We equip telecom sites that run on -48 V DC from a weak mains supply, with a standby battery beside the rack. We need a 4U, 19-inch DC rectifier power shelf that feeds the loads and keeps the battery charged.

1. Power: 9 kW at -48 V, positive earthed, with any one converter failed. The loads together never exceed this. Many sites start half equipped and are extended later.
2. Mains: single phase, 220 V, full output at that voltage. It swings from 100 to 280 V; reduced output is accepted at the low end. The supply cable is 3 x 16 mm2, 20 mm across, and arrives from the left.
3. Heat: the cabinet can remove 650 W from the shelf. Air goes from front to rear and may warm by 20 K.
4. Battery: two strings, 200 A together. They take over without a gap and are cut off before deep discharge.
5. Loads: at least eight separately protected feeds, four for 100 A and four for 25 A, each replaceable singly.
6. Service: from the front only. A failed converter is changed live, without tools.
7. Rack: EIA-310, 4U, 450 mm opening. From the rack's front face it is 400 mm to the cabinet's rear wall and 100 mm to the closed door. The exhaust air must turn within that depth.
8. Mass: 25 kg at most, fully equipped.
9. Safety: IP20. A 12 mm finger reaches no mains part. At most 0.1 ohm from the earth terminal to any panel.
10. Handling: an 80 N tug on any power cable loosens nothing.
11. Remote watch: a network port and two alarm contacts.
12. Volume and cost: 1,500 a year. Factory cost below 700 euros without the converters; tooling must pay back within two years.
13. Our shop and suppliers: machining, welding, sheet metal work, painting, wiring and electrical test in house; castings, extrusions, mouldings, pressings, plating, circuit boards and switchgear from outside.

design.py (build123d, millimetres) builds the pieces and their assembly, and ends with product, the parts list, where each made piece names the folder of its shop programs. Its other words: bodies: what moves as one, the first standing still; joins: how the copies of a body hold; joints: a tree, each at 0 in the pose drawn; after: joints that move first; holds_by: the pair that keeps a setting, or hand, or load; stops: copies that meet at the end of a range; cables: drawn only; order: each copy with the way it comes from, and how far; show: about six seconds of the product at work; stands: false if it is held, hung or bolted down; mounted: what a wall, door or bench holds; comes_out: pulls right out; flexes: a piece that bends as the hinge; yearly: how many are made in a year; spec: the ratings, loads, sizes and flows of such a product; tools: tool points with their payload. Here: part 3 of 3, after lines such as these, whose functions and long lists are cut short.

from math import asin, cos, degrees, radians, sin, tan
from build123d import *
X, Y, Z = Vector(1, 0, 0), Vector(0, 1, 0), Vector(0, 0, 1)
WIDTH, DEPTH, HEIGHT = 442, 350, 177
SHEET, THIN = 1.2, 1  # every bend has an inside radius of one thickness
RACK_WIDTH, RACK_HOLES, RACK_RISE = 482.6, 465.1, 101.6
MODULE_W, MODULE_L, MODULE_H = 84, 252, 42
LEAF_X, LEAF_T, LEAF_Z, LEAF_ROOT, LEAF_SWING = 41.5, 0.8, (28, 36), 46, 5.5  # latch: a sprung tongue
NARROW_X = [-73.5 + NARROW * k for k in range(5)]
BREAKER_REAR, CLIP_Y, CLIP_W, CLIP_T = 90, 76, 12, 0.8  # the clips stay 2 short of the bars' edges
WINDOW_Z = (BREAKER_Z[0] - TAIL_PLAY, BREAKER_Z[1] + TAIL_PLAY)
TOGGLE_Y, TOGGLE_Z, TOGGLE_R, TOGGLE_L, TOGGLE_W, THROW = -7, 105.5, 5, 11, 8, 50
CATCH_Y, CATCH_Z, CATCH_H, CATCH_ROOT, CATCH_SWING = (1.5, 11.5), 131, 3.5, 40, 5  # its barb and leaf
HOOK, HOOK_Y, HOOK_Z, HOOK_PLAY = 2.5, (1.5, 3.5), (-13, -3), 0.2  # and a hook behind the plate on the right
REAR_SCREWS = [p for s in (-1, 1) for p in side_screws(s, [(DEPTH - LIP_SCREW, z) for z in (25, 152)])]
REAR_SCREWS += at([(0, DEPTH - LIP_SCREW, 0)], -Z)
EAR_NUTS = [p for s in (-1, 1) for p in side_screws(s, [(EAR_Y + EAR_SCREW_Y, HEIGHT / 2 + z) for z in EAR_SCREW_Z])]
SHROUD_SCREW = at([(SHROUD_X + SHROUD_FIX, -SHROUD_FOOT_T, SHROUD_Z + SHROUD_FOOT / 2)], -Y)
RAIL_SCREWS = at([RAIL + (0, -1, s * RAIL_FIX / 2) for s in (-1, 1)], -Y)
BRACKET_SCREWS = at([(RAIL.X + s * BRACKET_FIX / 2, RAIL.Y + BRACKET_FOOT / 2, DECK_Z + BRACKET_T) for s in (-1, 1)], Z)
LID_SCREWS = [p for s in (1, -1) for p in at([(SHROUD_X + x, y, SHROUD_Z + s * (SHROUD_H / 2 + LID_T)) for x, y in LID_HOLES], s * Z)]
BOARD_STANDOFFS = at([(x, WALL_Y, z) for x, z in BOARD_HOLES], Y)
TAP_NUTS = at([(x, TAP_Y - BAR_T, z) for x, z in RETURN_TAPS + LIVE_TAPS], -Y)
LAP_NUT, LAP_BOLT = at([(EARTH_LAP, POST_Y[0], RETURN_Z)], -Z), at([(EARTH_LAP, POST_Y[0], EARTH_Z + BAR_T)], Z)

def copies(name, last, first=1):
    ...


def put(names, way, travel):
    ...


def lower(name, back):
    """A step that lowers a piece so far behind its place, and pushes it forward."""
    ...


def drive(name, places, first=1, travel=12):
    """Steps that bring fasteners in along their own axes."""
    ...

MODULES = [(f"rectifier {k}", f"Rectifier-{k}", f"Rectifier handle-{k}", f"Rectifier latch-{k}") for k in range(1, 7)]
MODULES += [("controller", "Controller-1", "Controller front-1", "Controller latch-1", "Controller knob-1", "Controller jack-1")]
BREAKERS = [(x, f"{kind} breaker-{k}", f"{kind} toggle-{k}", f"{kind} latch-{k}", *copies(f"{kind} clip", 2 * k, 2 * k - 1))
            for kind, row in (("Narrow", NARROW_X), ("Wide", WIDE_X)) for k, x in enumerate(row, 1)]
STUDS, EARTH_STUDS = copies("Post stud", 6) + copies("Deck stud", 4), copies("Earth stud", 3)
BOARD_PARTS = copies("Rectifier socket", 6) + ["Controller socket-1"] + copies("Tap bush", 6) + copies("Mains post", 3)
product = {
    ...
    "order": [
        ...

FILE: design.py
        {"group": "rail", "steps": [put("Rail bracket-1", Z, 0), put("DIN rail-1", -Y, 20), *drive("Bracket screw", RAIL_SCREWS),
                                    put(["Surge protector-1", "Surge cartridge-1"], Z, 50), put(["Mains breaker-1", "Mains toggle-1"], Z, 30)]},

        lower("@rail", 27), *drive("Bracket screw", BRACKET_SCREWS, 3),
        put(["Contactor-1"] + copies("P-clip", 2), Z, 100), put(copies("Deck nut", 4), Z, 12), put(["Earth post-1", "Low insulator-1"], Z, 100),
        {"group": "return", "steps": [put("Return busbar-1", Z, 0), *drive("Bar nut", LAP_NUT + TAP_NUTS[:3])]}, lower("@return", 8),
        put(copies("Post washer", 2), Z, 20), put(copies("Post bolt", 2), Z, 20), put(copies("High insulator", 4), Z, 100),
        {"group": "load", "steps": [put("Load busbar-1", Z, 0), *drive("Bar nut", TAP_NUTS[3:], 5)]}, lower("@load", 8),
        {"group": "battery", "steps": [put("Shunt-1", Z, 0), put(["Battery busbar-1", "Link busbar-1"], -Z, 20), put(copies("Pole washer", 4, 3), Z, 10),
                                       put(copies("Shunt bolt", 2), Z, 30), put(copies("Shunt nut", 2), -Z, 15)]}, lower("@battery", 8),
        put(copies("Post washer", 6, 3) + copies("Pole washer", 2), Z, 20), put(copies("Post bolt", 6, 3) + copies("Pole bolt", 2), Z, 20),
        put(copies("Sense fuse", 3), Z, 20), put(copies("Sense screw", 3), Z, 12),
        {"group": "earth", "steps": [put("Earth busbar-1", Z, 0), put("Earth terminal-1", Y, 30), put(EARTH_STUDS, -Z, 20)]},
        {"put": ["@earth"], "path": [[0, 24, 0], [0, 0, 15], [0, DEPTH, 0]]}, put("Bar washer-1", Z, 20), put("Bar bolt-1", Z, 20),
        *[put(name, -Y, 25) for name in ("Toothed washer-1", "Earth nut-5", "Earth washer-1", "Earth nut-1")],
        put(copies("Earth lug", 3), Z, 20), put(copies("Earth washer", 4, 2), Z, 20), put(copies("Earth nut", 4, 2), Z, 20),
        {"group": "backplane", "steps": [put("Backplane-1", Z, 0), put(BOARD_PARTS, -Y, 20), put(["Earth lug-4"] + copies("Mains lug", 2), -Y, 20),
                                         put("Mains lug-3", -Y, 20), put(copies("Bar washer", 4, 2), -Y, 20), put(copies("Bar bolt", 4, 2), -Y, 20)]},

        put("@backplane", Y, 100), *drive("Board screw", BOARD_STANDOFFS, 1, 20), put(copies("Bar washer", 10, 5), Y, 20), put(copies("Tap bolt", 6), Y, 25),
        put("Cord clamp-1", -Y, 30), put("Cord screw-1", -Y, 30),
        {"group": "shroud", "steps": [put("Shroud-1", Z, 0), put("Shroud lid-1", Z, 20), put("Shroud lid-2", -Z, 20), *drive("Lid screw", LID_SCREWS),
                                      put("Screw retainer-1", Y, 10)]},
        {"put": ["@shroud"], "path": [[-HOOK - HOOK_PLAY, 0, 0], [0, -40, 0]]}, *drive("Shroud screw", SHROUD_SCREW),
        *[put(parts, -Y, BREAKER_REAR + 10) for _, *parts in BREAKERS],
        {"group": "signal", "steps": [put("Signal panel-1", Z, 0), put(copies("Signal standoff", 2), -Y, 15),
                                      put("Signal board-1", Y, 20), put(copies("Signal screw", 2), Y, 12)]},
        put("@signal", -Y, 40), put(["Pull tab-1", "Signal washer-1"], -Y, 20), put(copies("Signal screw", 6, 5), -Y, 12),
        put("Rear panel-1", Y, 30), *drive("Rear screw", REAR_SCREWS),
        put("Cover-1", Z, 30), put(copies("Cover screw", 9), Z, 12),
        put("Ear-1", X, 20), put("Ear-2", -X, 20), *drive("Ear screw", EAR_NUTS),
        *[put(parts, -Y, MODULE_L + 20) for _, *parts in MODULES],
    ],
    "show": [
        {"move": {"rectifier 5 latch": LEAF_SWING, "wide toggle-4": THROW, "wide latch-4": CATCH_SWING}, "seconds": 0.8},
        {"move": {"rectifier 5": 200, "wide breaker-4": 60}, "seconds": 1.8}, {"move": {"rectifier 5": 0, "wide breaker-4": 0}, "seconds": 1.8},
        {"move": {"rectifier 5 latch": 0, "wide latch-4": 0}, "seconds": 0.4},
        {"move": {"wide toggle-4": 0, "narrow toggle-3": THROW}, "seconds": 0.6}, {"move": {"narrow toggle-3": 0}, "seconds": 0.6},
    ],
    "mounted": ["Ear-1", "Ear-2"],
    "stands": False,
    "spec": {
        # With all six rectifiers at full output. watts is the DC output; at 220 V the shelf draws 57 A.
        "size": [RACK_WIDTH, None, HEIGHT], "grams": 21200, "volts": 220, "watts": 12000, "ip": 20,
        "mates": [["Ear-1", "rack 19 4U"], ["Controller jack-1", "RJ45 jack"]],
        "swap": {"pull": [0, -1, 0], "grip": "Rectifier handle-3", "release": "rectifier 3 latch", "tools": False},
        "air": {"in": [0, -1, 0], "watts": 566, "rise": 15},
        "live": {name: 220 for name in ["Backplane-1"] + copies("Mains post", 3, 2) + copies("Mains lug", 3)},  # the bars are at 58 V at most
        # a module pushed home, a breaker pushed home, a pull on a load cable, a pull on the supply cable
        "loads": [{"on": "Rectifier socket-3", "newtons": 80, "way": [0, 1, 0]}, {"on": "Load busbar-1", "newtons": 50, "way": [0, 1, 0]},
                  {"on": "DC plate-1", "newtons": 100, "way": [0, -1, 0], "at": [NARROW_X[0], SHEET, WINDOW_Z[1] + 1]},
                  {"on": "Cord clamp-1", "newtons": 100, "way": [-1, 0, 0]}],
        "amps": {f"{name} busbar-1": 250 for name in ("Return", "Load", "Battery", "Link")},
    },
}
